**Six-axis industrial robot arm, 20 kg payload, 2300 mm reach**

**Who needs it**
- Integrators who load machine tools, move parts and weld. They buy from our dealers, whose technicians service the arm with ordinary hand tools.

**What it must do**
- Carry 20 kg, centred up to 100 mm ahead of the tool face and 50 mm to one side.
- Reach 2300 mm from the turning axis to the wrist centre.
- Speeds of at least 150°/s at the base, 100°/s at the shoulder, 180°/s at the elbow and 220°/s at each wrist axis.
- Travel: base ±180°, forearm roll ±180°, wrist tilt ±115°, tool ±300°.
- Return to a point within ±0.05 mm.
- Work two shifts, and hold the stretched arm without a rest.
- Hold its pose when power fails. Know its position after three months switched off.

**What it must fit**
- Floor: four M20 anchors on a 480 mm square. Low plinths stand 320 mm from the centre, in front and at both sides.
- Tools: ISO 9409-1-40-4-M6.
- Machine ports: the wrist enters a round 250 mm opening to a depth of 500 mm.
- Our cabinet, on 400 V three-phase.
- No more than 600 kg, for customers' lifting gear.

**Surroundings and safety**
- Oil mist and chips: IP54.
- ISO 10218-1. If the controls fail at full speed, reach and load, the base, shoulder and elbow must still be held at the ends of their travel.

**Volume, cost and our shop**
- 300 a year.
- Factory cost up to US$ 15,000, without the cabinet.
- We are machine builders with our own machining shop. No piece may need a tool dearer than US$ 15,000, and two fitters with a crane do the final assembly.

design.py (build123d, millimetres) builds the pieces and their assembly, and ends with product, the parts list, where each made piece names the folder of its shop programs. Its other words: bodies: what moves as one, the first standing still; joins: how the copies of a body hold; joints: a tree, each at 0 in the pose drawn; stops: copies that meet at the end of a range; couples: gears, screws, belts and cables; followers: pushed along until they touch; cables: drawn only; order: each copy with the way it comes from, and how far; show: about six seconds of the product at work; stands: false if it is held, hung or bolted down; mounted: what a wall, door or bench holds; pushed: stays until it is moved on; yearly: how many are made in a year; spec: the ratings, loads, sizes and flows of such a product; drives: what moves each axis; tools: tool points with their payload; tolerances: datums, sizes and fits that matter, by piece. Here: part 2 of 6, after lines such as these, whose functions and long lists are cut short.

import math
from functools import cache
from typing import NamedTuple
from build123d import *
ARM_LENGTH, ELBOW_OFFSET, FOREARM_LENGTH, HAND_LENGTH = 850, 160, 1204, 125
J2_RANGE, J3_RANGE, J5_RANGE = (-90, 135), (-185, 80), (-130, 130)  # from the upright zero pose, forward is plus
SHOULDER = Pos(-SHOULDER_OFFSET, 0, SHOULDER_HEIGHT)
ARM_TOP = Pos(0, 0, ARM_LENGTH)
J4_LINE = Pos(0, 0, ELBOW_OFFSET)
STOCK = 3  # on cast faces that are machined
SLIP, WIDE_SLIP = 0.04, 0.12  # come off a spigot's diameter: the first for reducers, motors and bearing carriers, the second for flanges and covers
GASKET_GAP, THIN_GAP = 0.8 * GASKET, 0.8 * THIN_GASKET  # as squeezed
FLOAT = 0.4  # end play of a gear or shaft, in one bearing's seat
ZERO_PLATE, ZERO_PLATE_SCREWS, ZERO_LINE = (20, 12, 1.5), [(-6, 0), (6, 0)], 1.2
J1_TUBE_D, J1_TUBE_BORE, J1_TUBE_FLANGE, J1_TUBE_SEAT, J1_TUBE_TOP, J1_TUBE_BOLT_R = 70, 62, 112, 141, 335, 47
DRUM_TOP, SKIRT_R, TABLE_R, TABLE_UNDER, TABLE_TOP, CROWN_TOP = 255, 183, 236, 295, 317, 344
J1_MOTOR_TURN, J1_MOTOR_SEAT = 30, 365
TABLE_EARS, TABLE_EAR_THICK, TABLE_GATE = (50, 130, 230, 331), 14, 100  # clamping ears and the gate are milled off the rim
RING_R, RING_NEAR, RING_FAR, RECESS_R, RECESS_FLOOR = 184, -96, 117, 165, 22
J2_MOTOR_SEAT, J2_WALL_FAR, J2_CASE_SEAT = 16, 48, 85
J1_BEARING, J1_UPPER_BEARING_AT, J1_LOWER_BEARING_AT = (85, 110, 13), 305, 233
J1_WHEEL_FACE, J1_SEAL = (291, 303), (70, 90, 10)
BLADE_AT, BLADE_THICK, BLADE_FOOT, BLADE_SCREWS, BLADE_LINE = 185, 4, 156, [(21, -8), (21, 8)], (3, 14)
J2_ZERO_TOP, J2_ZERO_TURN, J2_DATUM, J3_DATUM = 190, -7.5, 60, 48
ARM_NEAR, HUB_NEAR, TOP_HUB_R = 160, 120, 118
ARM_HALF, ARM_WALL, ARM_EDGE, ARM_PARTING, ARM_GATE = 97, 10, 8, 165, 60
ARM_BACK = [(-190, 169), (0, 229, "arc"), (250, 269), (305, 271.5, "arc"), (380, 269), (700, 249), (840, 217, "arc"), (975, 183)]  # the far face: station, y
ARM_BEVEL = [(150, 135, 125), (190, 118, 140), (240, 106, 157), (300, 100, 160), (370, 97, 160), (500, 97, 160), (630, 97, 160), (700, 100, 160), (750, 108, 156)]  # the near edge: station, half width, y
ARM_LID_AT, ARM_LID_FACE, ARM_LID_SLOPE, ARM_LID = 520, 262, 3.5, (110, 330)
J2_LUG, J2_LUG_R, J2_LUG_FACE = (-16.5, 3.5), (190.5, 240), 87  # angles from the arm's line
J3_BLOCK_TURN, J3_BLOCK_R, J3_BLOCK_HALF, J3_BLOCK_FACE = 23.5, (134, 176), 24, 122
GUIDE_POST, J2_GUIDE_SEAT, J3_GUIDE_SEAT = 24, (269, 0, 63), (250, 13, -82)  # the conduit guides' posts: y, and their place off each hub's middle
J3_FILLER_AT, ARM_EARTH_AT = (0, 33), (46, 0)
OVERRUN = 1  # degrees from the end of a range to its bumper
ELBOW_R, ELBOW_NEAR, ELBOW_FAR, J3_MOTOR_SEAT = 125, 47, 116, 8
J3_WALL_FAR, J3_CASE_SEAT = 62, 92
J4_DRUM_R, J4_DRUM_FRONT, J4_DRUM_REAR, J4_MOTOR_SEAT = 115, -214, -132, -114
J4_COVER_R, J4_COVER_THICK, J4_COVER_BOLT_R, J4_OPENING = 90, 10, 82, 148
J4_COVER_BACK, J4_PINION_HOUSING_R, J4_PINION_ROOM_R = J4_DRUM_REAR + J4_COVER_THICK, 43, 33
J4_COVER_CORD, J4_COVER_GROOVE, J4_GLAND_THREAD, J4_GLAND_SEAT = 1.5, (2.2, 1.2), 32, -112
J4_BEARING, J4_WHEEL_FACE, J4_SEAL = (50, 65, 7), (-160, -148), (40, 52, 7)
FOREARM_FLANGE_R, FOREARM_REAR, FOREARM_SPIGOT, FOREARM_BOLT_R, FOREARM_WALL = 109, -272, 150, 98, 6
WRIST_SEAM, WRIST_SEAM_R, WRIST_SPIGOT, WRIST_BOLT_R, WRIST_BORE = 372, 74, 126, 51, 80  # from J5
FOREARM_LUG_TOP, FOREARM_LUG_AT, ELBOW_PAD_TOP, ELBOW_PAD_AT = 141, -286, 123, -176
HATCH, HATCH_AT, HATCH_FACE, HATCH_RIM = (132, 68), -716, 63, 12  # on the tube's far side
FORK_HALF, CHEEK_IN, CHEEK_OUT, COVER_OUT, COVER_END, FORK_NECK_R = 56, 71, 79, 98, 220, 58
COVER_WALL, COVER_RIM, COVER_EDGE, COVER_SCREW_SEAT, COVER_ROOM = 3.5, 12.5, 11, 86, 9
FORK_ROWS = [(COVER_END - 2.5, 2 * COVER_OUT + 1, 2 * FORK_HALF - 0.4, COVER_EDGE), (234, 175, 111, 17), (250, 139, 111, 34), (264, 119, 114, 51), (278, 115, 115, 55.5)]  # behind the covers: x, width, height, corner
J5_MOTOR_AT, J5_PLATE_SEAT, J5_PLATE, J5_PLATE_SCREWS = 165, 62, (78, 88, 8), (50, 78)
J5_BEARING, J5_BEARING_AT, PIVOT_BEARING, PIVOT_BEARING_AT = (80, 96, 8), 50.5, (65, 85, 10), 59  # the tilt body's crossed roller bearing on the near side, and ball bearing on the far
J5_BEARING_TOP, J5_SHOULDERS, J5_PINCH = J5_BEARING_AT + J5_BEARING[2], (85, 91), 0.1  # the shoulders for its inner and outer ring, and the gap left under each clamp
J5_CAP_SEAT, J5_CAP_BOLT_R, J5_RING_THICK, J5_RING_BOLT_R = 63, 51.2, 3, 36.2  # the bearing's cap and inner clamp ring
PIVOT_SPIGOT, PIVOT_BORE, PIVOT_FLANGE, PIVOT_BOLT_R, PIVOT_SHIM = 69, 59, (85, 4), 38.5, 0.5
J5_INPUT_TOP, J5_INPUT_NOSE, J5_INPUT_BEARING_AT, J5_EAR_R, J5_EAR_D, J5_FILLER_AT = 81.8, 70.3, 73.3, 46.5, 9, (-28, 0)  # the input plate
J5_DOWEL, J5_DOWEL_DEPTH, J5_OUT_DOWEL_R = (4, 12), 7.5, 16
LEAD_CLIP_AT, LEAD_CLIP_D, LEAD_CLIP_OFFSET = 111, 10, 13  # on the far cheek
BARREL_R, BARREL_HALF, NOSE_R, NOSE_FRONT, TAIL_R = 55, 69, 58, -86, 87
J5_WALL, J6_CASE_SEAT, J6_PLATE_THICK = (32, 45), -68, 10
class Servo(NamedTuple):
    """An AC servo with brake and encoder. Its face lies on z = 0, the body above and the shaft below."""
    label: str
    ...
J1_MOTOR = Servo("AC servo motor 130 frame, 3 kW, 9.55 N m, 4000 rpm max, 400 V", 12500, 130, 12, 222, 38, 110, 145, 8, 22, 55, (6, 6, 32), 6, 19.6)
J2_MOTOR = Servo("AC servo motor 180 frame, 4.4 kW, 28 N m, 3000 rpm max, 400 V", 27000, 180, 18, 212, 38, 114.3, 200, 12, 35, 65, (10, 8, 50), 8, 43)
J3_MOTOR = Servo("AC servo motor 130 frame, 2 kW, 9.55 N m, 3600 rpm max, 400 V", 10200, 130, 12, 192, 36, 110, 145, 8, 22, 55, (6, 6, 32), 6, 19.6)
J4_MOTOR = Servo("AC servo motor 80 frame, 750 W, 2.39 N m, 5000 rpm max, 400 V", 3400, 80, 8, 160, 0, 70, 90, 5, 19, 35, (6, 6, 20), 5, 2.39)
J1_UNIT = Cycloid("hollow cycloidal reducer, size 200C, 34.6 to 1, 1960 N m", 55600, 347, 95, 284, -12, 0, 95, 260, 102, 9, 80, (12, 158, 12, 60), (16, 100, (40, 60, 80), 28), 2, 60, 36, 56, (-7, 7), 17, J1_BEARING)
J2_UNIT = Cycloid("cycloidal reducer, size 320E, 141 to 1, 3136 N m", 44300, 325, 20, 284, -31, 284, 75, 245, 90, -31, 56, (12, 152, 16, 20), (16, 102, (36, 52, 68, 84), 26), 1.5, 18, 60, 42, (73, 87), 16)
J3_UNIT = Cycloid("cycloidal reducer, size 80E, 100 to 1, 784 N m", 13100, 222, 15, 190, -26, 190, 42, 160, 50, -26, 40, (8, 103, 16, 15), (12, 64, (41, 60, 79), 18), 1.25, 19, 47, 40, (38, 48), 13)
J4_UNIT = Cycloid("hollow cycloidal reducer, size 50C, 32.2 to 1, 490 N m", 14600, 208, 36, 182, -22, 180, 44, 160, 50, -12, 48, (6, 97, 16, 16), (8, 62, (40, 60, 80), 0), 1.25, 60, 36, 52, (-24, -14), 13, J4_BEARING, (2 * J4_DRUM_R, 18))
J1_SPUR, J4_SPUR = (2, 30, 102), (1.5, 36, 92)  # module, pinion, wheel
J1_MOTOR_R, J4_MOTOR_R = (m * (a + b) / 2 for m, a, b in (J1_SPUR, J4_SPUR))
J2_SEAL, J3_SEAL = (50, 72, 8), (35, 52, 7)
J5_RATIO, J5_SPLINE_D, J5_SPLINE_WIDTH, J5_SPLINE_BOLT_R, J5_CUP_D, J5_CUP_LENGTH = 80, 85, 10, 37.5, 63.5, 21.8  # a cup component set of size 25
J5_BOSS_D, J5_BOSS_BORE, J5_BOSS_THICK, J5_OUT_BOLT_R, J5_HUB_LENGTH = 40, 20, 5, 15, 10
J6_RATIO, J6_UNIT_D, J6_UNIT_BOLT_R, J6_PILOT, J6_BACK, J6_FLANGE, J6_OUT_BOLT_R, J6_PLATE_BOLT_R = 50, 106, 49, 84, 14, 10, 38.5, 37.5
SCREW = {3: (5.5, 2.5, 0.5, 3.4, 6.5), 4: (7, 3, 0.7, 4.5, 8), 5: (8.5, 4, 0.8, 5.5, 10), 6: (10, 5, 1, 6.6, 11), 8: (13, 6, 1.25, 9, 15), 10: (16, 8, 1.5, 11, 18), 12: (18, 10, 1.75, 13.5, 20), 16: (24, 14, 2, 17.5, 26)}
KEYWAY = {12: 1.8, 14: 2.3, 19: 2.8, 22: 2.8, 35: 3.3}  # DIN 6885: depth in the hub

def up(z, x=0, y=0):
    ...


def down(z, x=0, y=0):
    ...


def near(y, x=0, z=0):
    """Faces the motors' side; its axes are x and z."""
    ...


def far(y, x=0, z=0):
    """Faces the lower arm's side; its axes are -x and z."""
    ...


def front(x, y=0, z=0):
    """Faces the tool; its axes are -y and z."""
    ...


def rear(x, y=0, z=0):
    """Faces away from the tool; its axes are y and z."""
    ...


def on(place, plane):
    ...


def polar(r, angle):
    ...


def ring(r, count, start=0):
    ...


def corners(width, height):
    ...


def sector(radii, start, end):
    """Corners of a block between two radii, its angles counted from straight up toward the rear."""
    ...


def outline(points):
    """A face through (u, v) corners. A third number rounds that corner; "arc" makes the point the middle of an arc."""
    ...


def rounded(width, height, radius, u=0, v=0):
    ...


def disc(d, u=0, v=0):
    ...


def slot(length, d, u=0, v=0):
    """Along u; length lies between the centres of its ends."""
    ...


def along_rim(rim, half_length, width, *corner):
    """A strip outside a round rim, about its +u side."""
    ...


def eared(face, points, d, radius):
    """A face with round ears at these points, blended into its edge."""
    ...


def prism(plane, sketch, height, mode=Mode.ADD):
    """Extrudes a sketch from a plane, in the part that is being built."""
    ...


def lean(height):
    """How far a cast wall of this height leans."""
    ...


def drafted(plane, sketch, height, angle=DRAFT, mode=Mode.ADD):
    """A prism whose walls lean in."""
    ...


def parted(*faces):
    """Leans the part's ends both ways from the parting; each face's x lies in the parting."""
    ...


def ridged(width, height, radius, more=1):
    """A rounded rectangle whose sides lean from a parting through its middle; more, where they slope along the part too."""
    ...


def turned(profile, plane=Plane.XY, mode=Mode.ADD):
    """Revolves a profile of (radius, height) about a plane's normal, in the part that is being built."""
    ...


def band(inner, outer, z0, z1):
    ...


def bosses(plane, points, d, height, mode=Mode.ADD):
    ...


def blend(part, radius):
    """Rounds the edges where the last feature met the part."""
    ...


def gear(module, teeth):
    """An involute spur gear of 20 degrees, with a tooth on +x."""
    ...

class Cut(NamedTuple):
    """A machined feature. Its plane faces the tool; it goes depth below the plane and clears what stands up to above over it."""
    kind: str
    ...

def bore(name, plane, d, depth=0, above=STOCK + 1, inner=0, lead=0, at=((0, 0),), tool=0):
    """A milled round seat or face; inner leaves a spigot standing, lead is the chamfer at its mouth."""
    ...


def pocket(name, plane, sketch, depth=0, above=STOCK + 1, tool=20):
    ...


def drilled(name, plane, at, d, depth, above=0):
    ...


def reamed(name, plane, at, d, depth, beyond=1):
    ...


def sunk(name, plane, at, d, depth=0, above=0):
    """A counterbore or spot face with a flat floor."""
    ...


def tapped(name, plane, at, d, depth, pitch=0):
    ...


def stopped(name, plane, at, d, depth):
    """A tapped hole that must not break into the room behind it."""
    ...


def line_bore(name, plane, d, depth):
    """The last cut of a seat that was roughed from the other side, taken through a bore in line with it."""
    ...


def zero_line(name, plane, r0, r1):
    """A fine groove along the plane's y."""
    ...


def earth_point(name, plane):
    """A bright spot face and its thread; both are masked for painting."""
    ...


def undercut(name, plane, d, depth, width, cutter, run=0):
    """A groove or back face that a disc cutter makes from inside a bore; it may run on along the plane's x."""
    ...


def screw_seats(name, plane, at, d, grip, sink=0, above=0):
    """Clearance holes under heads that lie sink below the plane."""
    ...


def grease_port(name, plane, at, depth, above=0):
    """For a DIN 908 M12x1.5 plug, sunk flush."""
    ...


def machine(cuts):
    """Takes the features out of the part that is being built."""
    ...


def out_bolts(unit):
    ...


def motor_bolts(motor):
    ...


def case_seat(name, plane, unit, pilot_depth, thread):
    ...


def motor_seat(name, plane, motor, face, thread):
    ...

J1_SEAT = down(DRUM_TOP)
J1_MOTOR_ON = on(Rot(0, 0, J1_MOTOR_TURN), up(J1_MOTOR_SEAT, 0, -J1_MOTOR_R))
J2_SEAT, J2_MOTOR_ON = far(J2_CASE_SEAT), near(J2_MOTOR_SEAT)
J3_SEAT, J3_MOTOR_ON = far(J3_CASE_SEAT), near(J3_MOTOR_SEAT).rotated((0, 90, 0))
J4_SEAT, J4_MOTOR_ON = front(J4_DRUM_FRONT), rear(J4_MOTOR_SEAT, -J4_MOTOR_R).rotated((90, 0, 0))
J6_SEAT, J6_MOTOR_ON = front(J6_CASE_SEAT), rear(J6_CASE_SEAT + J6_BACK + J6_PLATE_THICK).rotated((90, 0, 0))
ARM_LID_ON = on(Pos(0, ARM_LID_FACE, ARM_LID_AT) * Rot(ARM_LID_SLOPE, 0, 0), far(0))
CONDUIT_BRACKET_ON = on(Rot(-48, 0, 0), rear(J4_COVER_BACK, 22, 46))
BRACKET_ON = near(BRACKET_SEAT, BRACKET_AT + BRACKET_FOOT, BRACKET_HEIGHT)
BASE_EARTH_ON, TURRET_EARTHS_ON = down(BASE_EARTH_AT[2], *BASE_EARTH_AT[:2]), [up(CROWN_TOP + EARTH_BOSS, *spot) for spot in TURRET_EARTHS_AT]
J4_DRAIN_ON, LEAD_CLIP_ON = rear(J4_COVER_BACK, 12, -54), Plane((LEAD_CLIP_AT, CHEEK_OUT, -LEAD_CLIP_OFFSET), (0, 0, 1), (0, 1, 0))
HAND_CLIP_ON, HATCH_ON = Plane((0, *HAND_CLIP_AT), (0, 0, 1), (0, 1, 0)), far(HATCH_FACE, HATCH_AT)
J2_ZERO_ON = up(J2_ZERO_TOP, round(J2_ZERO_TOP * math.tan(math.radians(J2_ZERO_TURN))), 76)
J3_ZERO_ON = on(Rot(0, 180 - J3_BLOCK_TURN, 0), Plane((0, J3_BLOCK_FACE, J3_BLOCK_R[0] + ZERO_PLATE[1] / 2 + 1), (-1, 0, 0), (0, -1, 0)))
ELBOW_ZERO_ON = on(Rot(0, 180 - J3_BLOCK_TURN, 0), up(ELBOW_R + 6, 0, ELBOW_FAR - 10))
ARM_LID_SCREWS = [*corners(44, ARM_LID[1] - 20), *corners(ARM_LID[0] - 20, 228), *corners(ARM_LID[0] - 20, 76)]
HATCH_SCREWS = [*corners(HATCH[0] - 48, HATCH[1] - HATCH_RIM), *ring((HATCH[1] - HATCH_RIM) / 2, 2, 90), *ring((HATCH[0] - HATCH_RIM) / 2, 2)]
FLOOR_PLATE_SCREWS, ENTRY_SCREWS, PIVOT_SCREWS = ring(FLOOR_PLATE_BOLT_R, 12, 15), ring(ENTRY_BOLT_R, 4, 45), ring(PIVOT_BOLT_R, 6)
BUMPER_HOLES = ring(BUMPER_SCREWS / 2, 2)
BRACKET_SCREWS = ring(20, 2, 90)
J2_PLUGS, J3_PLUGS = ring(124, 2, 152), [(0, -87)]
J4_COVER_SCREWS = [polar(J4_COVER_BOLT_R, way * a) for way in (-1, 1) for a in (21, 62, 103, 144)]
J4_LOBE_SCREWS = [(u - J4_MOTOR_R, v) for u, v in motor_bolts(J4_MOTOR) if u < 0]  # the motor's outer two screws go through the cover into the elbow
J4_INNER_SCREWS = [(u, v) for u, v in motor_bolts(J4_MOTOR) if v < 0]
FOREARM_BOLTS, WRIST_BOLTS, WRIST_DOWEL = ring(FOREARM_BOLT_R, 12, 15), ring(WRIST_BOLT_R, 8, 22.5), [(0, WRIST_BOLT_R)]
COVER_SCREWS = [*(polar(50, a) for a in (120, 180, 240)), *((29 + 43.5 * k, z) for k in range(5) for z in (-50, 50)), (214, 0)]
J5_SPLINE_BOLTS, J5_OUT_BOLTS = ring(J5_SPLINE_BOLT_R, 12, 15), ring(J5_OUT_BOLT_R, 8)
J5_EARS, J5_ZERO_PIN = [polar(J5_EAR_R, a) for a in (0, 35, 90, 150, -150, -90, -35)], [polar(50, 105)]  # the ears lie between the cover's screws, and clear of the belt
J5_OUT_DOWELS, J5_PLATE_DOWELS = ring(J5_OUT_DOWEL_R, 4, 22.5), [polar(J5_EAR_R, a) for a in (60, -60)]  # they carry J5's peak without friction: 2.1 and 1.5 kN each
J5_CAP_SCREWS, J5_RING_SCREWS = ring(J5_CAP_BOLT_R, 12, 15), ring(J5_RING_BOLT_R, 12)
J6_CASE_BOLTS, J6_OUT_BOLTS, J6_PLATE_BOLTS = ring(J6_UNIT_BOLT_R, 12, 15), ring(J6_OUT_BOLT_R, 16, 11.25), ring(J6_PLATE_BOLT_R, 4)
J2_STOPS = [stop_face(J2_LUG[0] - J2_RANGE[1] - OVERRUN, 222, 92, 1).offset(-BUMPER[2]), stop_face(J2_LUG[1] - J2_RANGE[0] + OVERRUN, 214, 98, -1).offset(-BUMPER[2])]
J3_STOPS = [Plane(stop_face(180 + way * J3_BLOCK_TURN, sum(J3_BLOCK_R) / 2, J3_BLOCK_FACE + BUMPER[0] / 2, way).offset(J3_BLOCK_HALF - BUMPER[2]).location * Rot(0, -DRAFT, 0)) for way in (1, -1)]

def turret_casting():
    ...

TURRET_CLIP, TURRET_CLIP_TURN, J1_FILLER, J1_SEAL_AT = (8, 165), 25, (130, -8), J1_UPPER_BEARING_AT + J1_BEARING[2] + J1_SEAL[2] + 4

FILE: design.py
def turret_cuts():
    seat, motor = on(SHOULDER, J2_SEAT), on(SHOULDER, J2_MOTOR_ON)
    return [
        bore("J1 case face", J1_SEAT, 480),
        *case_seat("J1 case", J1_SEAT, J1_UNIT, 17, 24),
        bore("bearing boss", down(J1_UPPER_BEARING_AT), J1_BEARING[1] + 34),
        bore("centre gear bearing", down(J1_UPPER_BEARING_AT), J1_BEARING[1], J1_BEARING[2] + FLOAT, lead=0.5),
        bore("bearing relief", down(J1_UPPER_BEARING_AT + J1_BEARING[2]), J1_BEARING[1] - 9, 3),
        bore("cable tube seal", down(J1_SEAL_AT - J1_SEAL[2] - 1), J1_SEAL[1], J1_SEAL[2] + 1, lead=1),
        bore("cable tube way", down(J1_SEAL_AT), J1_TUBE_D + 4, CROWN_TOP - J1_SEAL_AT + 1),
        tapped("zero blade screws", J1_SEAT, [(-BLADE_AT - u, v) for u, v in BLADE_SCREWS], 5, 12),
        *motor_seat("J1 motor", J1_MOTOR_ON, J1_MOTOR, 184, 18),
        *grease_port("J1 filler", up(CROWN_TOP), [J1_FILLER], 24),
        *(pocket("clamping ear", down(TABLE_UNDER), Rot(0, 0, -angle) * along_rim(TABLE_R, 34, 12.5, 6.1), TABLE_TOP - TABLE_UNDER - 2, 1, 12) for angle in TABLE_EARS),
        pocket("gate", up(TABLE_UNDER - 1), along_rim(TABLE_R, TABLE_GATE / 2 + 12, 14, 6.2), above=TABLE_TOP - TABLE_UNDER, tool=12),
        tapped("harness clamp", up(CROWN_TOP), [TURRET_CLIP], 6, 12),
        tapped("zero plate screws", on(SHOULDER, J2_ZERO_ON), ZERO_PLATE_SCREWS, 3, 6),
        stopped("cable entry screws", up(CROWN_TOP), ENTRY_SCREWS, 5, 8.3),
        *(cut for boss in TURRET_EARTHS_ON for cut in earth_point("earth screw", boss)),
        pocket("J2 ring face", on(SHOULDER, far(RING_FAR)), outline([(-196, -196, 100), (196, -196, 100), (196, 0), (0, 196, "arc"), (-196, 0)])),
        bore("J2 case seat", on(SHOULDER, far(RING_FAR)), J2_UNIT.d + 2, RING_FAR - J2_CASE_SEAT, lead=1),
        *case_seat("J2 case", seat, J2_UNIT, 1 - J2_UNIT.back, 24),
        *motor_seat("J2 motor", motor, J2_MOTOR, 250, 20),
        bore("J2 input seal", motor.offset(-4), J2_SEAL[1], 16, lead=1),
        bore("J2 datum", motor.offset(-20), J2_DATUM, J2_WALL_FAR - J2_MOTOR_SEAT - 19, above=0, lead=0.5),
        *grease_port("J2 grease", on(SHOULDER, near(RECESS_FLOOR)), J2_PLUGS, 30),
        tapped("clamp bosses", Plane(J1_MOTOR_ON.location * Pos(0, -95, -11) * Rot(90, 0, 0)), ring(35, 2), 6, 12),
        *(tapped("bumper screws", on(SHOULDER, face), BUMPER_HOLES, 5, 12) for face in J2_STOPS),
    ]


def make_turret():
    with BuildPart() as part:
        add(turret_casting())
        machine(turret_cuts())
    return part.part


def arm_outline(wall=0):
    """The lower arm seen along J2: both hubs, and the beam that sweeps in between them."""
    half, top = ARM_HALF - wall, TOP_HUB_R - wall
    flare = math.degrees(math.atan2(top - half, 200)) * 2
    shoulder = tuple(a + b for a, b in zip(polar(top, -flare), (0, ARM_LENGTH)))
    side = [(*polar(RING_R - wall, 42), 180), (107 - wall, 235, "arc"), (half, 370), (half, shoulder[1] - 190), ((3 * half + shoulder[0]) / 4, shoulder[1] - 95, "arc"), shoulder]
    return outline([*side, (0, ARM_LENGTH + top, "arc"), *((-u, *rest) for u, *rest in side[::-1]), (0, wall - RING_R, "arc")])


def arm_profile(wall=0):
    """The lower arm seen from the front, up to its far face."""
    return outline([(100, ARM_BACK[0][0]), *((y - wall, z, *rest) for z, y, *rest in ARM_BACK), (100, ARM_BACK[-1][0])])


J2_OUT, J3_OUT = J2_CASE_SEAT + J2_UNIT.out, J3_CASE_SEAT + J3_UNIT.out
J2_PLATE, J3_PLATE = 20, 20  # under the carrier bolts' heads
J3_FILLER_ON, ARM_EARTH_ON = on(ARM_TOP, far(J3_OUT + J3_PLATE + 6, *J3_FILLER_AT)), far(J2_OUT + J2_PLATE + 12, *ARM_EARTH_AT)
GUIDES_ON = [far(*J2_GUIDE_SEAT), on(ARM_TOP, far(*J3_GUIDE_SEAT))]


@cache
def lower_arm_casting():
    with BuildPart() as part:
        for end in (100, 300):
            drafted(near(ARM_PARTING), arm_outline(-0.5), ARM_PARTING - end)
        prism(rear(-200), arm_profile(), 400, Mode.INTERSECT)
        fillet([edge for edge in part.edges() if min(v.Y for v in edge.vertices()) > ARM_PARTING + 1 and abs(edge.center().X) + abs(edge.center().Z - 400) / 5 > ARM_HALF - 3], ARM_EDGE)
        turned([(0, 90), (1200, 90), (1200, ARM_NEAR), (268, ARM_NEAR, 30), (RING_R + 1, HUB_NEAR), (0, HUB_NEAR)], far(0), Mode.SUBTRACT)
        for side in (-1, 1):  # the near edges' bevel
            loft([up(z) * outline([(side * (half + 8), y + 10), (side * (half - 20), y - 10), (side * (half + 8), y - 10)]) for z, half, y in ARM_BEVEL], mode=Mode.SUBTRACT)
        with BuildPart():  # the top hub, blended into the beam's face
            turned([(0, HUB_NEAR - 1), (TOP_HUB_R - 4 - lean(33), HUB_NEAR - 1, 2), (TOP_HUB_R - 4, 152, 18), (TOP_HUB_R + 50, ARM_NEAR + 1), (TOP_HUB_R + 50, 175), (0, 175)], on(ARM_TOP, far(0)))
            drafted(near(180), arm_outline(1.5), 80, mode=Mode.INTERSECT)
        loft([near(ARM_NEAR + 3) * outline([(*p, 12) for p in sector((J2_LUG_R[0] - 1.5, J2_LUG_R[1] + 22), J2_LUG[0] - 0.5, J2_LUG[1] + 0.5)]), near(J2_LUG_FACE) * outline([(*p, 5) for p in sector(J2_LUG_R, *J2_LUG)])])
        blend(part, 5)
        for way, face in zip((1, -1), J3_STOPS):
            with BuildPart():
                drafted(on(ARM_TOP * Rot(0, 180 + way * J3_BLOCK_TURN, 0), near(ARM_PARTING - 1, 0, sum(J3_BLOCK_R) / 2)), rounded(2 * J3_BLOCK_HALF + 1, J3_BLOCK_R[1] - J3_BLOCK_R[0] + 1, 3), ARM_PARTING - 1 - J3_BLOCK_FACE)
                split(bisect_by=on(ARM_TOP, face), keep=Keep.BOTTOM)
        drafted(ARM_LID_ON.offset(-8), rounded(ARM_LID[0] + 6, ARM_LID[1] + 6, 33), 8 + STOCK, 5)
        add(lower_arm_hollows(), mode=Mode.SUBTRACT)
        turned([(0, -7), (15, -7), (13, 0), (0, 0)], J3_FILLER_ON)
        turned([(0, -13), (12, -13), (9.5, 2), (0, 2)], ARM_EARTH_ON)
        for post, floor in zip(GUIDES_ON, (J2_OUT + J2_PLATE, J3_OUT + J3_PLATE)):
            turned([(0, floor - post.origin.Y), (GUIDE_POST / 2 + 3, floor - post.origin.Y), (GUIDE_POST / 2 - 1, 2), (0, 2)], post)
    return part.part


@cache
def lower_arm_hollows():
    """The box inside the beam with its two core windows, and the rooms on both sides of each hub's plate, with ribs in the J2 hub's far one"""
    with BuildPart() as part:
        with BuildPart():
            prism(near(300), arm_outline(ARM_WALL), 300 - ARM_NEAR - ARM_WALL)
            prism(rear(-200), arm_profile(ARM_WALL), 400, Mode.INTERSECT)
            prism(near(300), rounded(400, 520, 1, 0, 455), 200, Mode.INTERSECT)
        for v in (-85, 85):
            drafted(ARM_LID_ON.offset(-20), rounded(69, 123, 31, 0, v), 50, 5)
        for hub, unit, out, plate, skirt in ((Pos(), J2_UNIT, J2_OUT, J2_PLATE, RING_R - 15), (ARM_TOP, J3_UNIT, J3_OUT, J3_PLATE, TOP_HUB_R - 15)):
            r, seat = unit.out_d / 2, unit.out_bolts[1] + SCREW[unit.out_bolts[0]][4] / 2
            turned([(0, 90), (skirt - 2, 90), (skirt, out - 14, 5), (r + 22, out - 4 - STOCK), (r - STOCK, out - 4 - STOCK), (r - STOCK, out - STOCK), (22, out - STOCK), (22, out + 10, 4), (0, out + 10)], on(hub, far(0)))
            with BuildPart():
                turned([(0, out + plate + 1), (seat + 4, out + plate + 1), (seat + 12, out + 8, 3), (skirt - 3, out + 4, 5), (skirt, 290), (0, 290)] if unit is J2_UNIT else [(0, out + plate + 1), (skirt - 3, out + plate + 1, 5), (skirt, 290), (0, 290)], on(hub, far(0)))
                for angle in (60, 90, 120) * (unit is J2_UNIT):
                    prism(near(300), Rot(0, 0, angle) * rounded(70, 12, 3, seat + 41), 140, Mode.SUBTRACT)
    return part.part

def lower_arm_cuts():
    cuts = []
    for name, hub, unit, out, plate in (("J2", Pos(), J2_UNIT, J2_OUT, J2_PLATE), ("J3", ARM_TOP, J3_UNIT, J3_OUT, J3_PLATE)):
        cuts += [bore(name + " pilot face", on(hub, near(out - 4)), unit.out_d + 26), bore(name + " carrier seat", on(hub, near(out - 4)), unit.out_d, 4, lead=1),
                 *screw_seats(name + " carrier bolts", on(hub, far(out + plate)), out_bolts(unit), unit.out_bolts[0], plate, above=3)]
    return [*cuts,
            *grease_port("J3 filler", J3_FILLER_ON, [(0, 0)], J3_PLATE + 7, 1),
            pocket("J3 grease way", on(ARM_TOP, near(J3_OUT)), Rot(0, 0, 90) * slot(J3_FILLER_AT[1] - 14, 12, (J3_FILLER_AT[1] + 14) / 2), 4, 0, 10),
            *earth_point("earth screw", ARM_EARTH_ON),
            *(cut for post in GUIDES_ON for cut in (sunk("guide seat", post, [(0, 0)], GUIDE_POST + 2, above=3), tapped("guide stud", post, [(0, 0)], 8, 14))),
            tapped("zero plate screws", on(ARM_TOP, J3_ZERO_ON), ZERO_PLATE_SCREWS, 3, 6),
            pocket("gate", far(ARM_PARTING - 22), Rot(0, 0, -90) * along_rim(RING_R - 1, ARM_GATE / 2 + 12, 14, 6.2), above=45, tool=12),
            pocket("lid face", ARM_LID_ON, rounded(ARM_LID[0] + 16, ARM_LID[1] + 16, 30), above=9),
            tapped("lid screws", ARM_LID_ON, ARM_LID_SCREWS, 5, 14),
            pocket("J2 zero mark", on(Rot(0, J2_ZERO_TURN, 0), near(J2_LUG_FACE)), Rot(0, 0, 90) * slot(26, 2.2, J2_LUG_R[0] + 8), 1, 0, 2),
            *(tapped("bumper screws", on(ARM_TOP, face), BUMPER_HOLES, 5, 12) for face in J3_STOPS)]


def make_lower_arm():
    with BuildPart() as part:
        add(lower_arm_casting())
        machine(lower_arm_cuts())
    return part.part


def elbow_lug():
    """The lug on the elbow's far side: its flanks lie where the bumpers' faces come to at the ends of J3's range"""
    flank = lambda way, turn: [(Rot(0, turn + 180 + way * J3_BLOCK_TURN, 0) * Pos(way * J3_BLOCK_HALF, 0, r)).position for r in (J3_BLOCK_R[0] - 6, J3_BLOCK_R[1] - 6)]
    (a, b), (c, d) = flank(1, J3_RANGE[1] + OVERRUN), flank(-1, J3_RANGE[0] - OVERRUN)
    return outline([(p.X, p.Z, 3) for p in (a, b, d, c)])


@cache
def elbow_casting():
    drum, face = on(J4_LINE, rear(0)), J4_DRUM_FRONT - STOCK
    sweep_out = lambda t: [polar(ELBOW_R - t, 265), (*polar(ELBOW_R - t, 240), "arc"), polar(ELBOW_R - t, 210), (-155 + 0.7 * t, -3.5 + 0.7 * t, "arc"), (face + 0.5 * t, 40 + 0.9 * t)]
    with BuildPart() as part:
        turned([(0, ELBOW_NEAR), (ELBOW_R, ELBOW_NEAR, 7), (ELBOW_R, ELBOW_FAR + STOCK), (0, ELBOW_FAR + STOCK)], far(0))
        turned([(0, face), (J4_DRUM_R, face), (J4_DRUM_R, -180), (110, -154, "arc"), (J4_COVER_R + 3, J4_DRUM_REAR - 0.5), (J4_COVER_R + 3, J4_DRUM_REAR + STOCK), (0, J4_DRUM_REAR + STOCK)], drum)
        # the neck between ring and drum
        neck = outline([(-80, -84), (-146, 0, "arc"), (-205, 44), (-205, 130), (-138, 130), (-125, 66), (60, 66)])
        prism(near(ELBOW_FAR - 12), neck, ELBOW_FAR - 12 - ELBOW_NEAR - 1)
        with BuildPart():  # front wall: it sweeps out of the ring's rim and widens to the drum
            prism(near(ELBOW_FAR), outline([*sweep_out(0), (face, 120), (face + 15, 120), (face + 15, 48), *sweep_out(11)[-2::-1]]), 220)
            prism(rear(-230), outline([(ELBOW_NEAR + 9, -126), (6, -40, "arc"), (-56, 40), (-98, 120), (104, 120), (103, 40), (108, -18, "arc"), (ELBOW_FAR - 1, -70), (ELBOW_FAR - 1, -126)]), 230, Mode.INTERSECT)
        with BuildPart():  # rear web, from the drum's underside round to the motor pad
            prism(near(100), outline([(-142, 125), (-138, 55, 22), (20, 55), (20, 66), (-124, 66, 36), (-129, 125)]), 190)
            prism(up(50), outline([(-145, -84), (-122, -72), (-70, 2, "arc"), (20, ELBOW_NEAR + 6), (20, 100), (-145, 100)]), 90, Mode.INTERSECT)
            turned(band(0, 2 * J4_COVER_R + 7.6, J4_DRUM_REAR - 1, 0), drum, Mode.SUBTRACT)
        # stay on the far side, with its window
        prism(near(ELBOW_FAR - 6), outline([(-150, 100), (-150, 215), (-128, 232, 10), (30, 134, 60), (86, 84), (0, 60)]), 16)
        prism(near(ELBOW_FAR), outline([(-118, 204, 6), (-118, 140, 10), (-40, 128), (6, 126, 3)]), 30, Mode.SUBTRACT)
        prism(near(ELBOW_FAR + 28), elbow_lug(), 50)
        # J3 motor pad with its four posts
        turned([(0, -ELBOW_NEAR - 2), (71, -ELBOW_NEAR - 2), (71, -ELBOW_NEAR + 1), (66, -ELBOW_NEAR + 6), (64, STOCK - J3_MOTOR_SEAT), (0, STOCK - J3_MOTOR_SEAT)], near(0))
        prism(near(J3_MOTOR_SEAT - STOCK), rounded(120, 120, 12), J3_MOTOR_SEAT - STOCK - ELBOW_NEAR - 2)
        for u, v in motor_bolts(J3_MOTOR):
            turned([(0, -ELBOW_NEAR - 2), (19, -ELBOW_NEAR - 2), (19, -ELBOW_NEAR + 1), (15, -ELBOW_NEAR + 6), (14, STOCK - J3_MOTOR_SEAT), (0, STOCK - J3_MOTOR_SEAT)], near(0, u, v))
        # pinion housing, accessory pad, bracket pad and grease boss on the drum
        turned([(0, -184), (17, -183), (37, -168, "arc"), (J4_PINION_HOUSING_R, -150), (J4_PINION_HOUSING_R, J4_DRUM_REAR + STOCK), (0, J4_DRUM_REAR + STOCK)], on(J4_LINE, rear(0, -J4_MOTOR_R)))
        prism(up(ELBOW_OFFSET + ELBOW_PAD_TOP - 38, ELBOW_PAD_AT), rounded(56, 100, 8), 38)
        blend(part, 5)
        prism(BRACKET_ON.offset(-14), rounded(20, 60, 5), 14 + 2)
        blend(part, 3)
        bosses(ELBOW_PLUG_ON, [(0, 0)], 26, -48)
        prism(ELBOW_ZERO_ON, rounded(ZERO_PLATE[0] + 2, 26, 3, 0, -6), -14)
        for u, v in J4_LOBE_SCREWS:  # two bosses on the pinion housing; they have stock only as far as the face is cut
            turned([(0, -153), (5.5, -153, 3), (7, J4_DRUM_REAR - 1), (0, J4_DRUM_REAR - 1)], on(J4_LINE, rear(0, u, v)))
            prism(on(J4_LINE, rear(J4_DRUM_REAR - 1)), disc(14, u, v) & disc(BACK_FACER - 1, -BACK_FACE_RUN), STOCK + 1)
        add(elbow_hollows(), mode=Mode.SUBTRACT)
    return part.part


ELBOW_PLUG_ON = near(-98, -152, 92)
BACK_FACER, BACK_FACE_RUN = 125, J4_UNIT.pilot / 2 - 13  # the disc that faces the gear cover's seat, and how far its arbor can run aside in the J4 bore


@cache
def elbow_hollows():
    """The J3 reducer's room, the J4 gear chamber and the pocket in the neck"""
    with BuildPart() as part:
        pilot, flange = J3_UNIT.pilot / 2 - STOCK, J3_UNIT.d / 2 + 1 - STOCK
        turned([(0, -25), (21, -25), (21, 32, 3), (34, 34, 4), (38, J3_WALL_FAR, 3), (pilot, J3_WALL_FAR, 3), (pilot, J3_CASE_SEAT + STOCK), (flange, J3_CASE_SEAT + STOCK), (flange, 150), (0, 150)], far(0))
        pilot, opening = J4_UNIT.pilot / 2 - STOCK, J4_OPENING / 2 - STOCK
        turned([(0, -245), (pilot, -245), (pilot, -190, 5), (pilot + 8, -184, 5), (pilot + 6, -166, 10), (opening + 6, -143, 4), (opening, -141), (opening, -100), (0, -100)], on(J4_LINE, rear(0)))
        prism(near(140), outline([(-186, 36, 5), (-152, 14), (-136, -2, 2), (-133, 50, 8), (-146, 58, 3), (-160, 50)]), 78)
        turned([(0, -170), (J4_PINION_ROOM_R, -170, 8), (J4_PINION_ROOM_R, -100), (0, -100)], on(J4_LINE, rear(0, -J4_MOTOR_R)))
    return part.part


def elbow_cuts():
    seat, back = on(J4_LINE, J4_SEAT), on(J4_LINE, rear(J4_DRUM_REAR))
    return [
        bore("J3 ring face", far(ELBOW_FAR), 2 * ELBOW_R + 2),
        bore("J3 case seat", far(ELBOW_FAR), J3_UNIT.d + 2, ELBOW_FAR - J3_CASE_SEAT, lead=1),
        *case_seat("J3 case", J3_SEAT, J3_UNIT, J3_CASE_SEAT - J3_WALL_FAR - 3, 18),
        *motor_seat("J3 motor", J3_MOTOR_ON, J3_MOTOR, 176, 18),
        bore("J3 input seal", J3_MOTOR_ON.offset(-4), J3_SEAL[1], 15, lead=1),
        bore("J3 datum, undersize", J3_MOTOR_ON.offset(-19), J3_DATUM - 0.5, 8, above=0),
        line_bore("J3 datum", J3_MOTOR_ON.offset(-19), J3_DATUM, 8),
        *grease_port("J3 grease", near(ELBOW_NEAR), J3_PLUGS, 17),
        pocket("J4 case face", seat, rounded(250, 270, 11, 0, -10)),
        *case_seat("J4 case", seat, J4_UNIT, 28, 13),
        bore("gear cover pilot", on(J4_LINE, front(J4_DRUM_REAR - 12)), J4_OPENING, 12 + STOCK + 1, above=0, lead=0.3),
        undercut("gear cover face", seat, 2 * J4_COVER_R + 7, J4_DRUM_REAR + 4 - J4_DRUM_FRONT, 4, BACK_FACER),
        undercut("pinion housing face", seat, BACK_FACER, J4_DRUM_REAR + 4 - J4_DRUM_FRONT, 4, BACK_FACER, BACK_FACE_RUN),
        stopped("gear cover screws", back, J4_COVER_SCREWS, 5, 7.5),
        tapped("gear cover screws", back, J4_LOBE_SCREWS, 5, 11),
        pocket("bracket pad", BRACKET_ON, rounded(28, 74, 7), above=6, tool=12),
        tapped("bracket screws", BRACKET_ON, BRACKET_SCREWS, 5, 10),
        *grease_port("J4 grease", ELBOW_PLUG_ON, [(0, 0)], 62),
        tapped("accessory pad", up(ELBOW_OFFSET + ELBOW_PAD_TOP, ELBOW_PAD_AT), corners(32, 76), 6, 12),
        reamed("J4 zero pin", up(ELBOW_OFFSET + ELBOW_PAD_TOP, ELBOW_PAD_AT), [(0, 0)], 6, 8),
        tapped("zero plate screws", ELBOW_ZERO_ON, ZERO_PLATE_SCREWS, 3, 6),
    ]


def make_elbow():
    with BuildPart() as part:
        add(elbow_casting())
        machine(elbow_cuts())
    return part.part


FOREARM_FRONT = WRIST_SEAM - FOREARM_LENGTH
FOREARM_PADS = [up(76, -622), down(-76, -694)]
WRIST_FLANGE, WRIST_SCREW = 16, (8, 30)  # the tube's inner flange, and the screws through it
WRIST_SEAM_GAP = 0.2  # the fork's shoulder stands off the tube's rim, so that only the screwed faces bear


def hatch_window():
    """The wrist's plug and the leads' strain relief come out through it"""
    return rounded(HATCH[0] - 2 * HATCH_RIM, HATCH[1] - 2 * HATCH_RIM, 12)


@cache
def forearm_tube_hollow():
    with BuildPart() as part:
        lip, r = FOREARM_FRONT + WRIST_FLANGE + 2, 67 - FOREARM_WALL
        turned([(0, FOREARM_FRONT - 60), (WRIST_BORE / 2, FOREARM_FRONT - 60), (WRIST_BORE / 2, lip), (r + 3, lip, 3), (r + 3, -805, 20), (r, -780, 20), (r, -610, 100), (81 - FOREARM_WALL, -340, 20),
                (FOREARM_SPIGOT / 2 - STOCK, -310, 20), (FOREARM_SPIGOT / 2 - STOCK, FOREARM_REAR + 60), (0, FOREARM_REAR + 60)], rear(0))
        prism(HATCH_ON.offset(-7), rounded(HATCH[0] + 8, HATCH[1] + 12, 3), 20, Mode.SUBTRACT)
        prism(HATCH_ON.offset(-12), hatch_window(), 40)
    return part.part


@cache
def forearm_tube_casting():
    with BuildPart() as part:
        turned([(0, FOREARM_FRONT - 5), (WRIST_SEAM_R, FOREARM_FRONT - 5), (WRIST_SEAM_R, -808, 100), (67, -778, 120), (67, -610, 300), (84, -303, 16), (FOREARM_FLANGE_R, -300, 2),
                (FOREARM_FLANGE_R, FOREARM_REAR + 5), (0, FOREARM_REAR + 5)], rear(0))
        parted(front(FOREARM_FRONT - STOCK - 0.5), rear(FOREARM_REAR + STOCK + 1))
        with BuildPart():
            prism(rear(FOREARM_LUG_AT - 15), outline([(-30, 100), (-11, FOREARM_LUG_TOP, 4), (11, FOREARM_LUG_TOP, 4), (30, 100)]), 30)
            parted(front(FOREARM_LUG_AT - 15), rear(FOREARM_LUG_AT + 15))
        blend(part, 3)
        for pad in FOREARM_PADS:
            drafted(pad.offset(-22), Rot(0, 0, 90) * slot(36, 20.5), 22, 2)
            blend(part, 5)
        with BuildPart():
            drafted(HATCH_ON.offset(-12), rounded(HATCH[0] + 3, HATCH[1] + 3, 24), 16, 2)
            parted(HATCH_ON.offset(2.5))
        add(forearm_tube_hollow(), mode=Mode.SUBTRACT)
    return part.part


def forearm_tube_cuts():
    back, seam = rear(FOREARM_REAR), front(FOREARM_FRONT)
    return [
        bore("flange face", back, 2 * FOREARM_FLANGE_R + 4, above=STOCK + 2),
        bore("flange pilot", back, FOREARM_SPIGOT, 12, lead=1),
        tapped("flange screws", back, FOREARM_BOLTS, 8, 19),
        bore("wrist face", seam, 2 * WRIST_SEAM_R + 4),
        bore("wrist pilot", seam, WRIST_SPIGOT, 4, lead=0.5),
        undercut("screw heads' face", seam, 120, WRIST_FLANGE + 4, 4, WRIST_BORE - 4),
        *screw_seats("wrist screws", seam.offset(-4), WRIST_BOLTS, 8, WRIST_FLANGE - 4),
        reamed("wrist dowel", seam.offset(-4), WRIST_DOWEL, 6, 8),
        *(tapped("accessory pad", pad, ring(18, 2, 90), 6, 8) for pad in FOREARM_PADS),
        reamed("J4 zero pin", up(FOREARM_LUG_TOP, FOREARM_LUG_AT), [(0, 0)], 6, 8),  # a gauge with two pins sets it in line with the elbow's
        pocket("hatch face", HATCH_ON, rounded(HATCH[0] + 6, HATCH[1] + 30, 11), above=8),
        tapped("hatch screws", HATCH_ON, HATCH_SCREWS, 4, 10),
    ]


def make_forearm_tube():
    with BuildPart() as part:
        add(forearm_tube_casting())
        machine(forearm_tube_cuts())
    return part.part


def cheek(inset=0, end=COVER_END):
    """The outline of a cheek, seen along J5."""
    r = FORK_HALF - inset
    return outline([(0, -r), (end - inset, -r, max(inset, 2)), (end - inset, r, max(inset, 2)), (0, r), (-r, 0, "arc")])


def fork_gap(grow=0):
    """What the tilt body, its tail and the tool on its nose sweep out of the fork."""
    with BuildPart() as part:
        prism(up(-80), outline([(-80, -CHEEK_IN - grow), (62 + grow, -CHEEK_IN - grow, 8), (76 + grow, -62 - grow, 8), (108 + grow, -62 - grow, 12), (108 + grow, 62 + grow, 12),
                                (76 + grow, 62 + grow, 8), (62 + grow, CHEEK_IN + grow, 8), (-80, CHEEK_IN + grow)]), 160)
        for side in (-1, 1):
            turned([(0, 0), (50, 0), (60 + grow, 60), (66 + grow, 125), (66 + grow, 190), (0, 190)], on(Rot(0, side * (180 - J5_RANGE[1]), 0), rear(0)))
    return part.part


FORK_PAD = down(-FORK_HALF - 8, 208)


@cache
def fork_hollow():
    """The J5 motor's room, open to both cheeks and through the neck"""
    with BuildPart() as part:
        with BuildPart():
            prism(rear(105), rounded(114, 2 * FORK_HALF - 12, 8, 5), 100)
            add(fork_gap(6), mode=Mode.SUBTRACT)
        loft([rear(205) * rounded(114, 2 * FORK_HALF - 12, 8, 5), rear(235) * rounded(112, 94, 26, 3), rear(262) * rounded(98, 98, 48)], ruled=True)
        flange = WRIST_SEAM - 18
        turned([(0, 258), (48.5, 258), (FORK_NECK_R - 6, 268, 10), (FORK_NECK_R - 6, 286, 20), (WRIST_SEAM_R - 7, 326, 20), (WRIST_SEAM_R - 7, flange, 6), (WRIST_BORE / 2, flange, 3), (WRIST_BORE / 2, WRIST_SEAM + 40), (0, WRIST_SEAM + 40)], rear(0))
        prism(near(-40, J5_MOTOR_AT), rounded(74, 66, 6, 3), 70)
        prism(far(40, J5_MOTOR_AT), rounded(70, 80, 12), 70)
    return part.part


def fork_bores():
    """The cored bores in both cheeks"""
    with BuildPart() as part:
        bosses(far(0), [(0, 0)], PIVOT_SPIGOT - 2 * STOCK, 100)
        bosses(near(0), [(0, 0)], J5_SPLINE_D - 2 * STOCK, 100)
    return part.part


@cache
def wrist_fork_casting():
    with BuildPart() as part:
        prism(near(CHEEK_OUT + 4), cheek(end=COVER_END + 3), 2 * CHEEK_OUT + 8)
        parted(near(-CHEEK_OUT - STOCK), far(CHEEK_OUT + STOCK))
        with BuildPart():
            loft([rear(x) * ridged(*section, 1.7) for x, *section in FORK_ROWS])
            parted(front(COVER_END - 2.3))
        turned([(0, 258), (FORK_NECK_R - 6, 258), (FORK_NECK_R - 2, 270), (FORK_NECK_R, 278, 20), (WRIST_SEAM_R, 326, 90), (WRIST_SEAM_R, WRIST_SEAM + 8), (0, WRIST_SEAM + 8)], rear(0))
        parted(rear(WRIST_SEAM + 4 + STOCK))
        add(fork_gap(), mode=Mode.SUBTRACT)
        blend(part, 2)
        drafted(FORK_PAD.offset(-9), Rot(0, 0, 90) * slot(29, 17.6), 9, 2)
        blend(part, 5)
        add(fork_hollow(), mode=Mode.SUBTRACT)
        add(fork_bores(), mode=Mode.SUBTRACT)
    return part.part


def wrist_fork_cuts():
    cover, seam, plate = rounded(300, 140, 11, COVER_END + 0.5 - 150), rear(WRIST_SEAM), near(-J5_PLATE_SEAT, J5_MOTOR_AT)
    through = CHEEK_OUT - CHEEK_IN + 1
    return [
        pocket("near cover face", near(-CHEEK_OUT), cover, above=COVER_OUT - CHEEK_OUT + 1),
        pocket("motor plate recess", plate, rounded(J5_PLATE[0] + 12, J5_PLATE[1] + 2, 5.5, -3), above=CHEEK_OUT - J5_PLATE_SEAT, tool=10),
        tapped("motor plate screws", plate, corners(*J5_PLATE_SCREWS), 4, 12),
        bore("circular spline seat", near(-CHEEK_OUT), J5_SPLINE_D, through, lead=0.5),
        tapped("input plate screws", near(-CHEEK_OUT), J5_EARS, 4, 10),
        reamed("input plate dowels", near(-CHEEK_OUT), J5_PLATE_DOWELS, J5_DOWEL[0], through),
        tapped("near cover screws", near(-CHEEK_OUT), COVER_SCREWS, 4, 10),
        pocket("far cover face", far(CHEEK_OUT), rounded(300, 140, 11, 149.5 - COVER_END), above=COVER_OUT - CHEEK_OUT + 1),
        bore("pivot seat, undersize", far(CHEEK_OUT), PIVOT_SPIGOT - 0.5, through, lead=0.75),
        line_bore("pivot seat", near(CHEEK_IN - 1), PIVOT_SPIGOT, through + 1),
        tapped("pivot screws", far(CHEEK_OUT), PIVOT_SCREWS, 4, 10),
        reamed("J5 zero pin", far(CHEEK_OUT), J5_ZERO_PIN, 4, through),  # a pin through it enters the tilt body at J5's zero; the gasket closes it
        tapped("far cover screws", far(CHEEK_OUT), [(-u, v) for u, v in COVER_SCREWS], 4, 10),
        tapped("lead clip", far(CHEEK_OUT), [(-LEAD_CLIP_AT, -LEAD_CLIP_OFFSET)], 4, 10),
        bore("forearm face", seam, 2 * WRIST_SEAM_R + 20, WRIST_SEAM_GAP, above=8, inner=WRIST_SPIGOT - WIDE_SLIP),
        bore("spigot end", seam.offset(4), WRIST_SPIGOT + 2),
        tapped("forearm screws", seam.offset(4), WRIST_BOLTS, 8, 26),
        reamed("forearm dowel", seam.offset(4), WRIST_DOWEL, 6, 10),
        tapped("accessory pad", FORK_PAD, ring(14.5, 2, 90), 5, 8),
    ]


def make_wrist_fork():
    with BuildPart() as part:
        add(wrist_fork_casting())
        machine(wrist_fork_cuts())
    return part.part


COVER_HEIGHT = COVER_OUT - CHEEK_OUT - THIN_GAP


def wrist_cover_hollow():
    with BuildPart() as part:
        drafted(up(-3), cheek(COVER_RIM + 1.7), 3 + COVER_HEIGHT - COVER_WALL, 1.5)
        fillet(part.edges().group_by(Axis.Z)[-1], 4)
    return part.part


@cache
def wrist_cover_casting():
    top = COVER_HEIGHT
    shell = [(0, -2), (FORK_HALF + 0.3, -2), (FORK_HALF + 0.3 - lean(top + 2), top, COVER_EDGE), (0, top)]
    with BuildPart() as part:
        revolve(Plane.YZ * outline(shell), Axis.Z, 180)
        extrude(Plane.YZ * outline([(-r, *rest) for r, *rest in shell[1:3]][::-1] + shell[1:3]), amount=COVER_END, dir=(1, 0, 0))
        parted(rear(COVER_END, 0, -2))
        add(wrist_cover_hollow(), mode=Mode.SUBTRACT)
    return part.part


def cover_room():
    """The inside of the cover's rim and of its gasket, with room for the ears of the J5 input plate"""
    return eared(cheek(COVER_RIM), [(u, v) for u, v in J5_EARS if u < 1] + J5_PLATE_DOWELS, J5_EAR_D + 2, 2)


def wrist_cover_cuts():
    grip = COVER_SCREW_SEAT - CHEEK_OUT - THIN_GAP
    return [pocket("gasket face", down(0), rounded(COVER_END + FORK_HALF + 24, 2 * FORK_HALF + 24, 11, (COVER_END - FORK_HALF) / 2), above=STOCK + 1),
            pocket("rim", down(0), cover_room(), COVER_ROOM, 0, 10),
            drilled("screw holes", down(0), COVER_SCREWS, SCREW[4][3], grip + 1),
            sunk("screw heads", up(grip), COVER_SCREWS, SCREW[4][4], above=COVER_HEIGHT - grip + 1)]


def make_wrist_cover():
    with BuildPart() as part:
        add(wrist_cover_casting())
        machine(wrist_cover_cuts())
    return part.part


@cache
def tilt_body_hollow():
    """The J6 motor's room, the J5 reducer's room, and the room for the leads' coil with its clip's rib"""
    with BuildPart() as part:
        with BuildPart():
            prism(rear(-46), rounded(77, 92, 12, 38.5 - J5_WALL[0]), 130)
            bosses(far(-60), [(0, 0)], 2 * TAIL_R - 12, 120, Mode.INTERSECT)
            turned([(45, -50), (70, -50), (70, -10), (62, -10), (45, -24)], rear(0), Mode.SUBTRACT)
        turned([(0, 30), (BARREL_R - 7, 30), (BARREL_R - 7, PIVOT_BEARING_AT - 6, 5), (PIVOT_BEARING[1] / 2 - 3.5, PIVOT_BEARING_AT - 6), (PIVOT_BEARING[1] / 2 - 3.5, 95), (0, 95)], far(0))
        prism(HAND_CLIP_ON, rounded(26, 13, 6, -7), -13, Mode.SUBTRACT)
        turned([(0, 40), (J6_PILOT / 2 - STOCK, 40), (J6_PILOT / 2 - STOCK, 2 - J6_CASE_SEAT), (J6_UNIT_D / 2 - STOCK, 2 - J6_CASE_SEAT), (J6_UNIT_D / 2 - STOCK, 115), (0, 115)], front(0))
        turned([(0, J5_WALL[1] + 2.5), (J5_BEARING[1] / 2 - 5, J5_WALL[1] + 2.5, 3), (J5_BEARING[1] / 2 - STOCK, 95), (0, 95)], near(0))
    return part.part


@cache
def tilt_body_casting():
    with BuildPart() as part:
        turned(band(0, 2 * BARREL_R, -J5_CAP_SEAT - 4, BARREL_HALF + 4), far(0))
        turned([(0, 10), (NOSE_R - 5, 10), (NOSE_R - 5, 54, 20), (NOSE_R, 63, 10), (NOSE_R, 80.5), (NOSE_R - 1.5, 81), (NOSE_R - 1.5, 4 - NOSE_FRONT), (0, 4 - NOSE_FRONT)], front(0))
        blend(part, 5)
        with BuildPart():
            prism(rear(0), ridged(101.4, 2 * BARREL_R - 2, 16), TAIL_R + 5)
            bosses(far(-60), [(0, 0)], 2 * TAIL_R, 120, Mode.INTERSECT)
        blend(part, 5)
        parted(near(-J5_CAP_SEAT - STOCK), far(BARREL_HALF + STOCK), front(NOSE_FRONT - STOCK))
        add(tilt_body_hollow(), mode=Mode.SUBTRACT)
    return part.part

def tilt_body_cuts():
    out, cap = near(-J5_WALL[1]), near(-J5_CAP_SEAT)
    return [
        bore("near face", cap, 2 * BARREL_R + 4),
        bore("near bearing seat", cap, J5_BEARING[1], J5_CAP_SEAT - J5_BEARING_AT, lead=0.3),
        tapped("bearing cap screws", cap, J5_CAP_SCREWS, 3, 8.5),
        bore("flexspline face", near(-J5_BEARING_AT), J5_SHOULDERS[1], J5_BEARING_AT - J5_WALL[1]),
        bore("flexspline pilot", out, J5_BOSS_BORE, 4.5, above=0, lead=0.5),
        stopped("flexspline screws", out, J5_OUT_BOLTS, 5, 9.3),
        reamed("flexspline dowels", out, J5_OUT_DOWELS, J5_DOWEL[0], J5_DOWEL_DEPTH, beyond=0),  # reamed through the screwed-on flexspline; the dowels stop on the floors
        bore("far face", far(BARREL_HALF), 2 * BARREL_R + 4),
        bore("far bearing seat", far(BARREL_HALF), PIVOT_BEARING[1], BARREL_HALF - PIVOT_BEARING_AT, lead=0.5),
        reamed("J5 zero pin", far(BARREL_HALF), J5_ZERO_PIN, 4, 6),
        tapped("lead clip", HAND_CLIP_ON, [(0, 0)], 4, 7),
        bore("nose face", front(NOSE_FRONT), 2 * NOSE_R + 4),
        bore("J6 case seat", front(NOSE_FRONT), J6_UNIT_D, J6_CASE_SEAT - NOSE_FRONT, lead=0.5),
        bore("J6 case pilot", J6_SEAT, J6_PILOT, J6_BACK + J6_PLATE_THICK + 5, lead=0.5),
        tapped("J6 case screws", J6_SEAT, J6_CASE_BOLTS, 4, 11.5),
        zero_line("J6 zero line", front(NOSE_FRONT), J6_UNIT_D / 2, NOSE_R),
    ]


def make_tilt_body():
    with BuildPart() as part:
        add(tilt_body_casting())
        machine(tilt_body_cuts())
    return part.part


J4_REAR_BEARING_AT, GEAR_COVER_PARTING = -143, J4_COVER_BACK
CONDUIT_BRACKET_SCREWS = [(17, -11), (17, 11)]


@cache
def gear_cover_casting():
    with BuildPart() as part:
        x, boss = GEAR_COVER_PARTING, J4_REAR_BEARING_AT - 2
        turned([(23.5, boss), (40, boss), (41, J4_DRUM_REAR - 1, 2), (J4_OPENING / 2 - 8, J4_DRUM_REAR - 1, 2), (J4_OPENING / 2 - 7, J4_DRUM_REAR - 6), (J4_COVER_R - lean(16), J4_DRUM_REAR - 6), (J4_COVER_R, x),
                (J4_COVER_R - 0.1, J4_COVER_BACK + 2), (23, J4_COVER_BACK + 2), (22.5, J4_GLAND_SEAT + 2), (13, J4_GLAND_SEAT + 2), (12.5, x), (13, J4_DRUM_REAR + 4), (23, J4_DRUM_REAR + 4)], rear(0))
        for end in (J4_DRUM_REAR - 2, J4_MOTOR_SEAT + 2):
            drafted(rear(x, -J4_MOTOR_R), rounded(82, 84, 8), end - x)
        bosses(near(-J4_MOTOR_R - 34), [(x, v) for v in (-15, 15)], 15, 10)
        turned([(0, -20), (24.5, -20), (24, 0), (24.5, 20), (0, 20)], rear(x, -J4_MOTOR_R), Mode.SUBTRACT)
    return part.part


def cover_cord(grow=0):
    """The line of the gear cover's O-ring round both rooms, seen from the front"""
    return eared(disc(J4_OPENING + 5.6 + 2 * grow), [(J4_MOTOR_R, 0)], 2 * (J4_PINION_ROOM_R + 5 + grow), 6 - grow)


def gear_cover_cuts():
    """The cover is screwed down metal to metal."""
    face, back, (width, depth) = front(J4_DRUM_REAR), rear(J4_COVER_BACK), J4_COVER_GROOVE
    return [
        bore("joint face", face, 310, above=8, inner=J4_OPENING - WIDE_SLIP),
        pocket("O-ring groove", face, cover_cord(width / 2) - cover_cord(-width / 2), depth, 0, 2),
        bore("bearing boss", front(J4_REAR_BEARING_AT), 84),
        bore("centre gear bearing", front(J4_REAR_BEARING_AT), J4_BEARING[1], J4_BEARING[2] + FLOAT, lead=0.5),
        bore("bearing relief", front(J4_REAR_BEARING_AT + J4_BEARING[2]), J4_BEARING[1] - 5, 2),
        bore("cable tube seal", front(J4_REAR_BEARING_AT + J4_BEARING[2] + 2), J4_SEAL[1], J4_SEAL[2] + 1, lead=0.5),
        bore("pinion way", front(J4_DRUM_REAR, -J4_MOTOR_R), 61, J4_MOTOR_SEAT - J4_DRUM_REAR, above=7),
        pocket("back face", back, outline([(-54, -105, 9), (105, -105, 9), (105, 105, 9), (-54, 105, 9)]) - disc(48), above=11, tool=16),
        bore("gland seat", rear(J4_GLAND_SEAT), 50),
        bore("gland way", rear(J4_GLAND_SEAT), J4_GLAND_THREAD - 1.5, 15, above=0),
        Cut("thread", "gland", rear(J4_GLAND_SEAT), d=J4_GLAND_THREAD, depth=17.5, pitch=1.5),
        bore("J4 motor face", J4_MOTOR_ON, 124),
        bore("J4 motor pilot", J4_MOTOR_ON, J4_MOTOR.pilot, 4, lead=0.5),
        tapped("J4 motor screws", J4_MOTOR_ON, J4_INNER_SCREWS, J4_MOTOR.screw, 11),
        *screw_seats("lobe screws", rear(J4_MOTOR_SEAT), J4_LOBE_SCREWS, 5, J4_MOTOR_SEAT - J4_DRUM_REAR),
        *screw_seats("cover screws", back, J4_COVER_SCREWS, 5, J4_COVER_THICK, above=3),
        tapped("conduit bracket", CONDUIT_BRACKET_ON, CONDUIT_BRACKET_SCREWS, 4, 6.5),
        tapped("drain", J4_DRAIN_ON, [(0, 0)], 12, J4_COVER_THICK + 4.5, 1.5),
        tapped("clamp bosses", near(-J4_MOTOR_R - 44), [(GEAR_COVER_PARTING, v) for v in (-15, 15)], 5, 5),
    ]


def make_gear_cover():
    with BuildPart() as part:
        add(gear_cover_casting())
        machine(gear_cover_cuts())
    return part.part


# ================================================================ turned pieces
class Spun(NamedTuple):
    """A turned blank along z: steps of (diameter, from, to) outside and inside, from low z to high, and grooves of the same form with the diameter that they are cut from."""
    outside: list
    inside: list
    grooves: tuple = ()
    lead: float = 0.5


def contour(steps, lead, way):
    """The corners along a row of steps, with a chamfer on each corner that stands proud; way is 1 outside and -1 inside."""
    points = []
    for k, (d, z0, z1) in enumerate(steps):
        for z, into, other in ((z0, 1, steps[k - 1][0] if k else None), (z1, -1, steps[k + 1][0] if k + 1 < len(steps) else None)):
            proud = other is None or way * (d - other) > 2.5 * lead
            points += [(d / 2 - way * lead, z), (d / 2, z + into * lead)][::into] if proud and d >= 10 else [(d / 2, z)]
    return points


def spin(blank):
    inside = contour(blank.inside, blank.lead, -1) if blank.inside else [(0, blank.outside[0][1]), (0, blank.outside[-1][2])]
    turned(contour(blank.outside, blank.lead, 1) + inside[::-1])
    for d, z0, z1, wall in blank.grooves:
        turned(band(*sorted((d, wall + math.copysign(1, wall - d))), z0, z1), mode=Mode.SUBTRACT)


def steps(start, *pairs):
    """(diameter, end) after (diameter, end), from start."""
    return [(d, z0, z1) for (d, z1), z0 in zip(pairs, (start, *(p[1] for p in pairs)))]


def cut_teeth(module, teeth, z0, z1):
    prism(up(z0), disc(module * (teeth + 4)) - gear(module, teeth), z1 - z0, Mode.SUBTRACT)


def tip(module, teeth):
    return module * (teeth + 2)


# The gears' shoulders keep the turning tool's R0.4, and are drawn sharp
class Pinion(NamedTuple):
    """A gear with a keyed sleeve, drawn onto a motor's shaft end by one screw. In the motor's coordinates."""
    motor: Servo
    module: float
    teeth: int
    face: tuple
    sleeve: float
    shank: float = 0

    @property
    def blank(self):
        m, (z0, z1) = self.motor, self.face
        neck = [(self.shank, -m.shaft_length - 9)] if self.shank else []
        relief = (m.shaft + 2 * KEYWAY[m.shaft] + 1, -m.shaft_length, 3 - m.shaft_length, m.shaft)
        return Spun(steps(z0, (tip(self.module, self.teeth), z1), *neck, (self.sleeve, -6)), steps(z0, (SCREW[m.end_screw][3], -m.shaft_length), (m.shaft, -6)), [relief])


J1_PINION = Pinion(J1_MOTOR, *J1_SPUR[:2], (J1_WHEEL_FACE[0] - 1 - J1_MOTOR_SEAT, J1_WHEEL_FACE[1] + 1 - J1_MOTOR_SEAT), 38)
J2_INPUT = Pinion(J2_MOTOR, J2_UNIT.module, J2_UNIT.sun, tuple(J2_MOTOR_SEAT - J2_CASE_SEAT - z for z in (J2_UNIT.gear_face[1] + 1, J2_UNIT.gear_face[0] - 1)), J2_SEAL[0], 23)
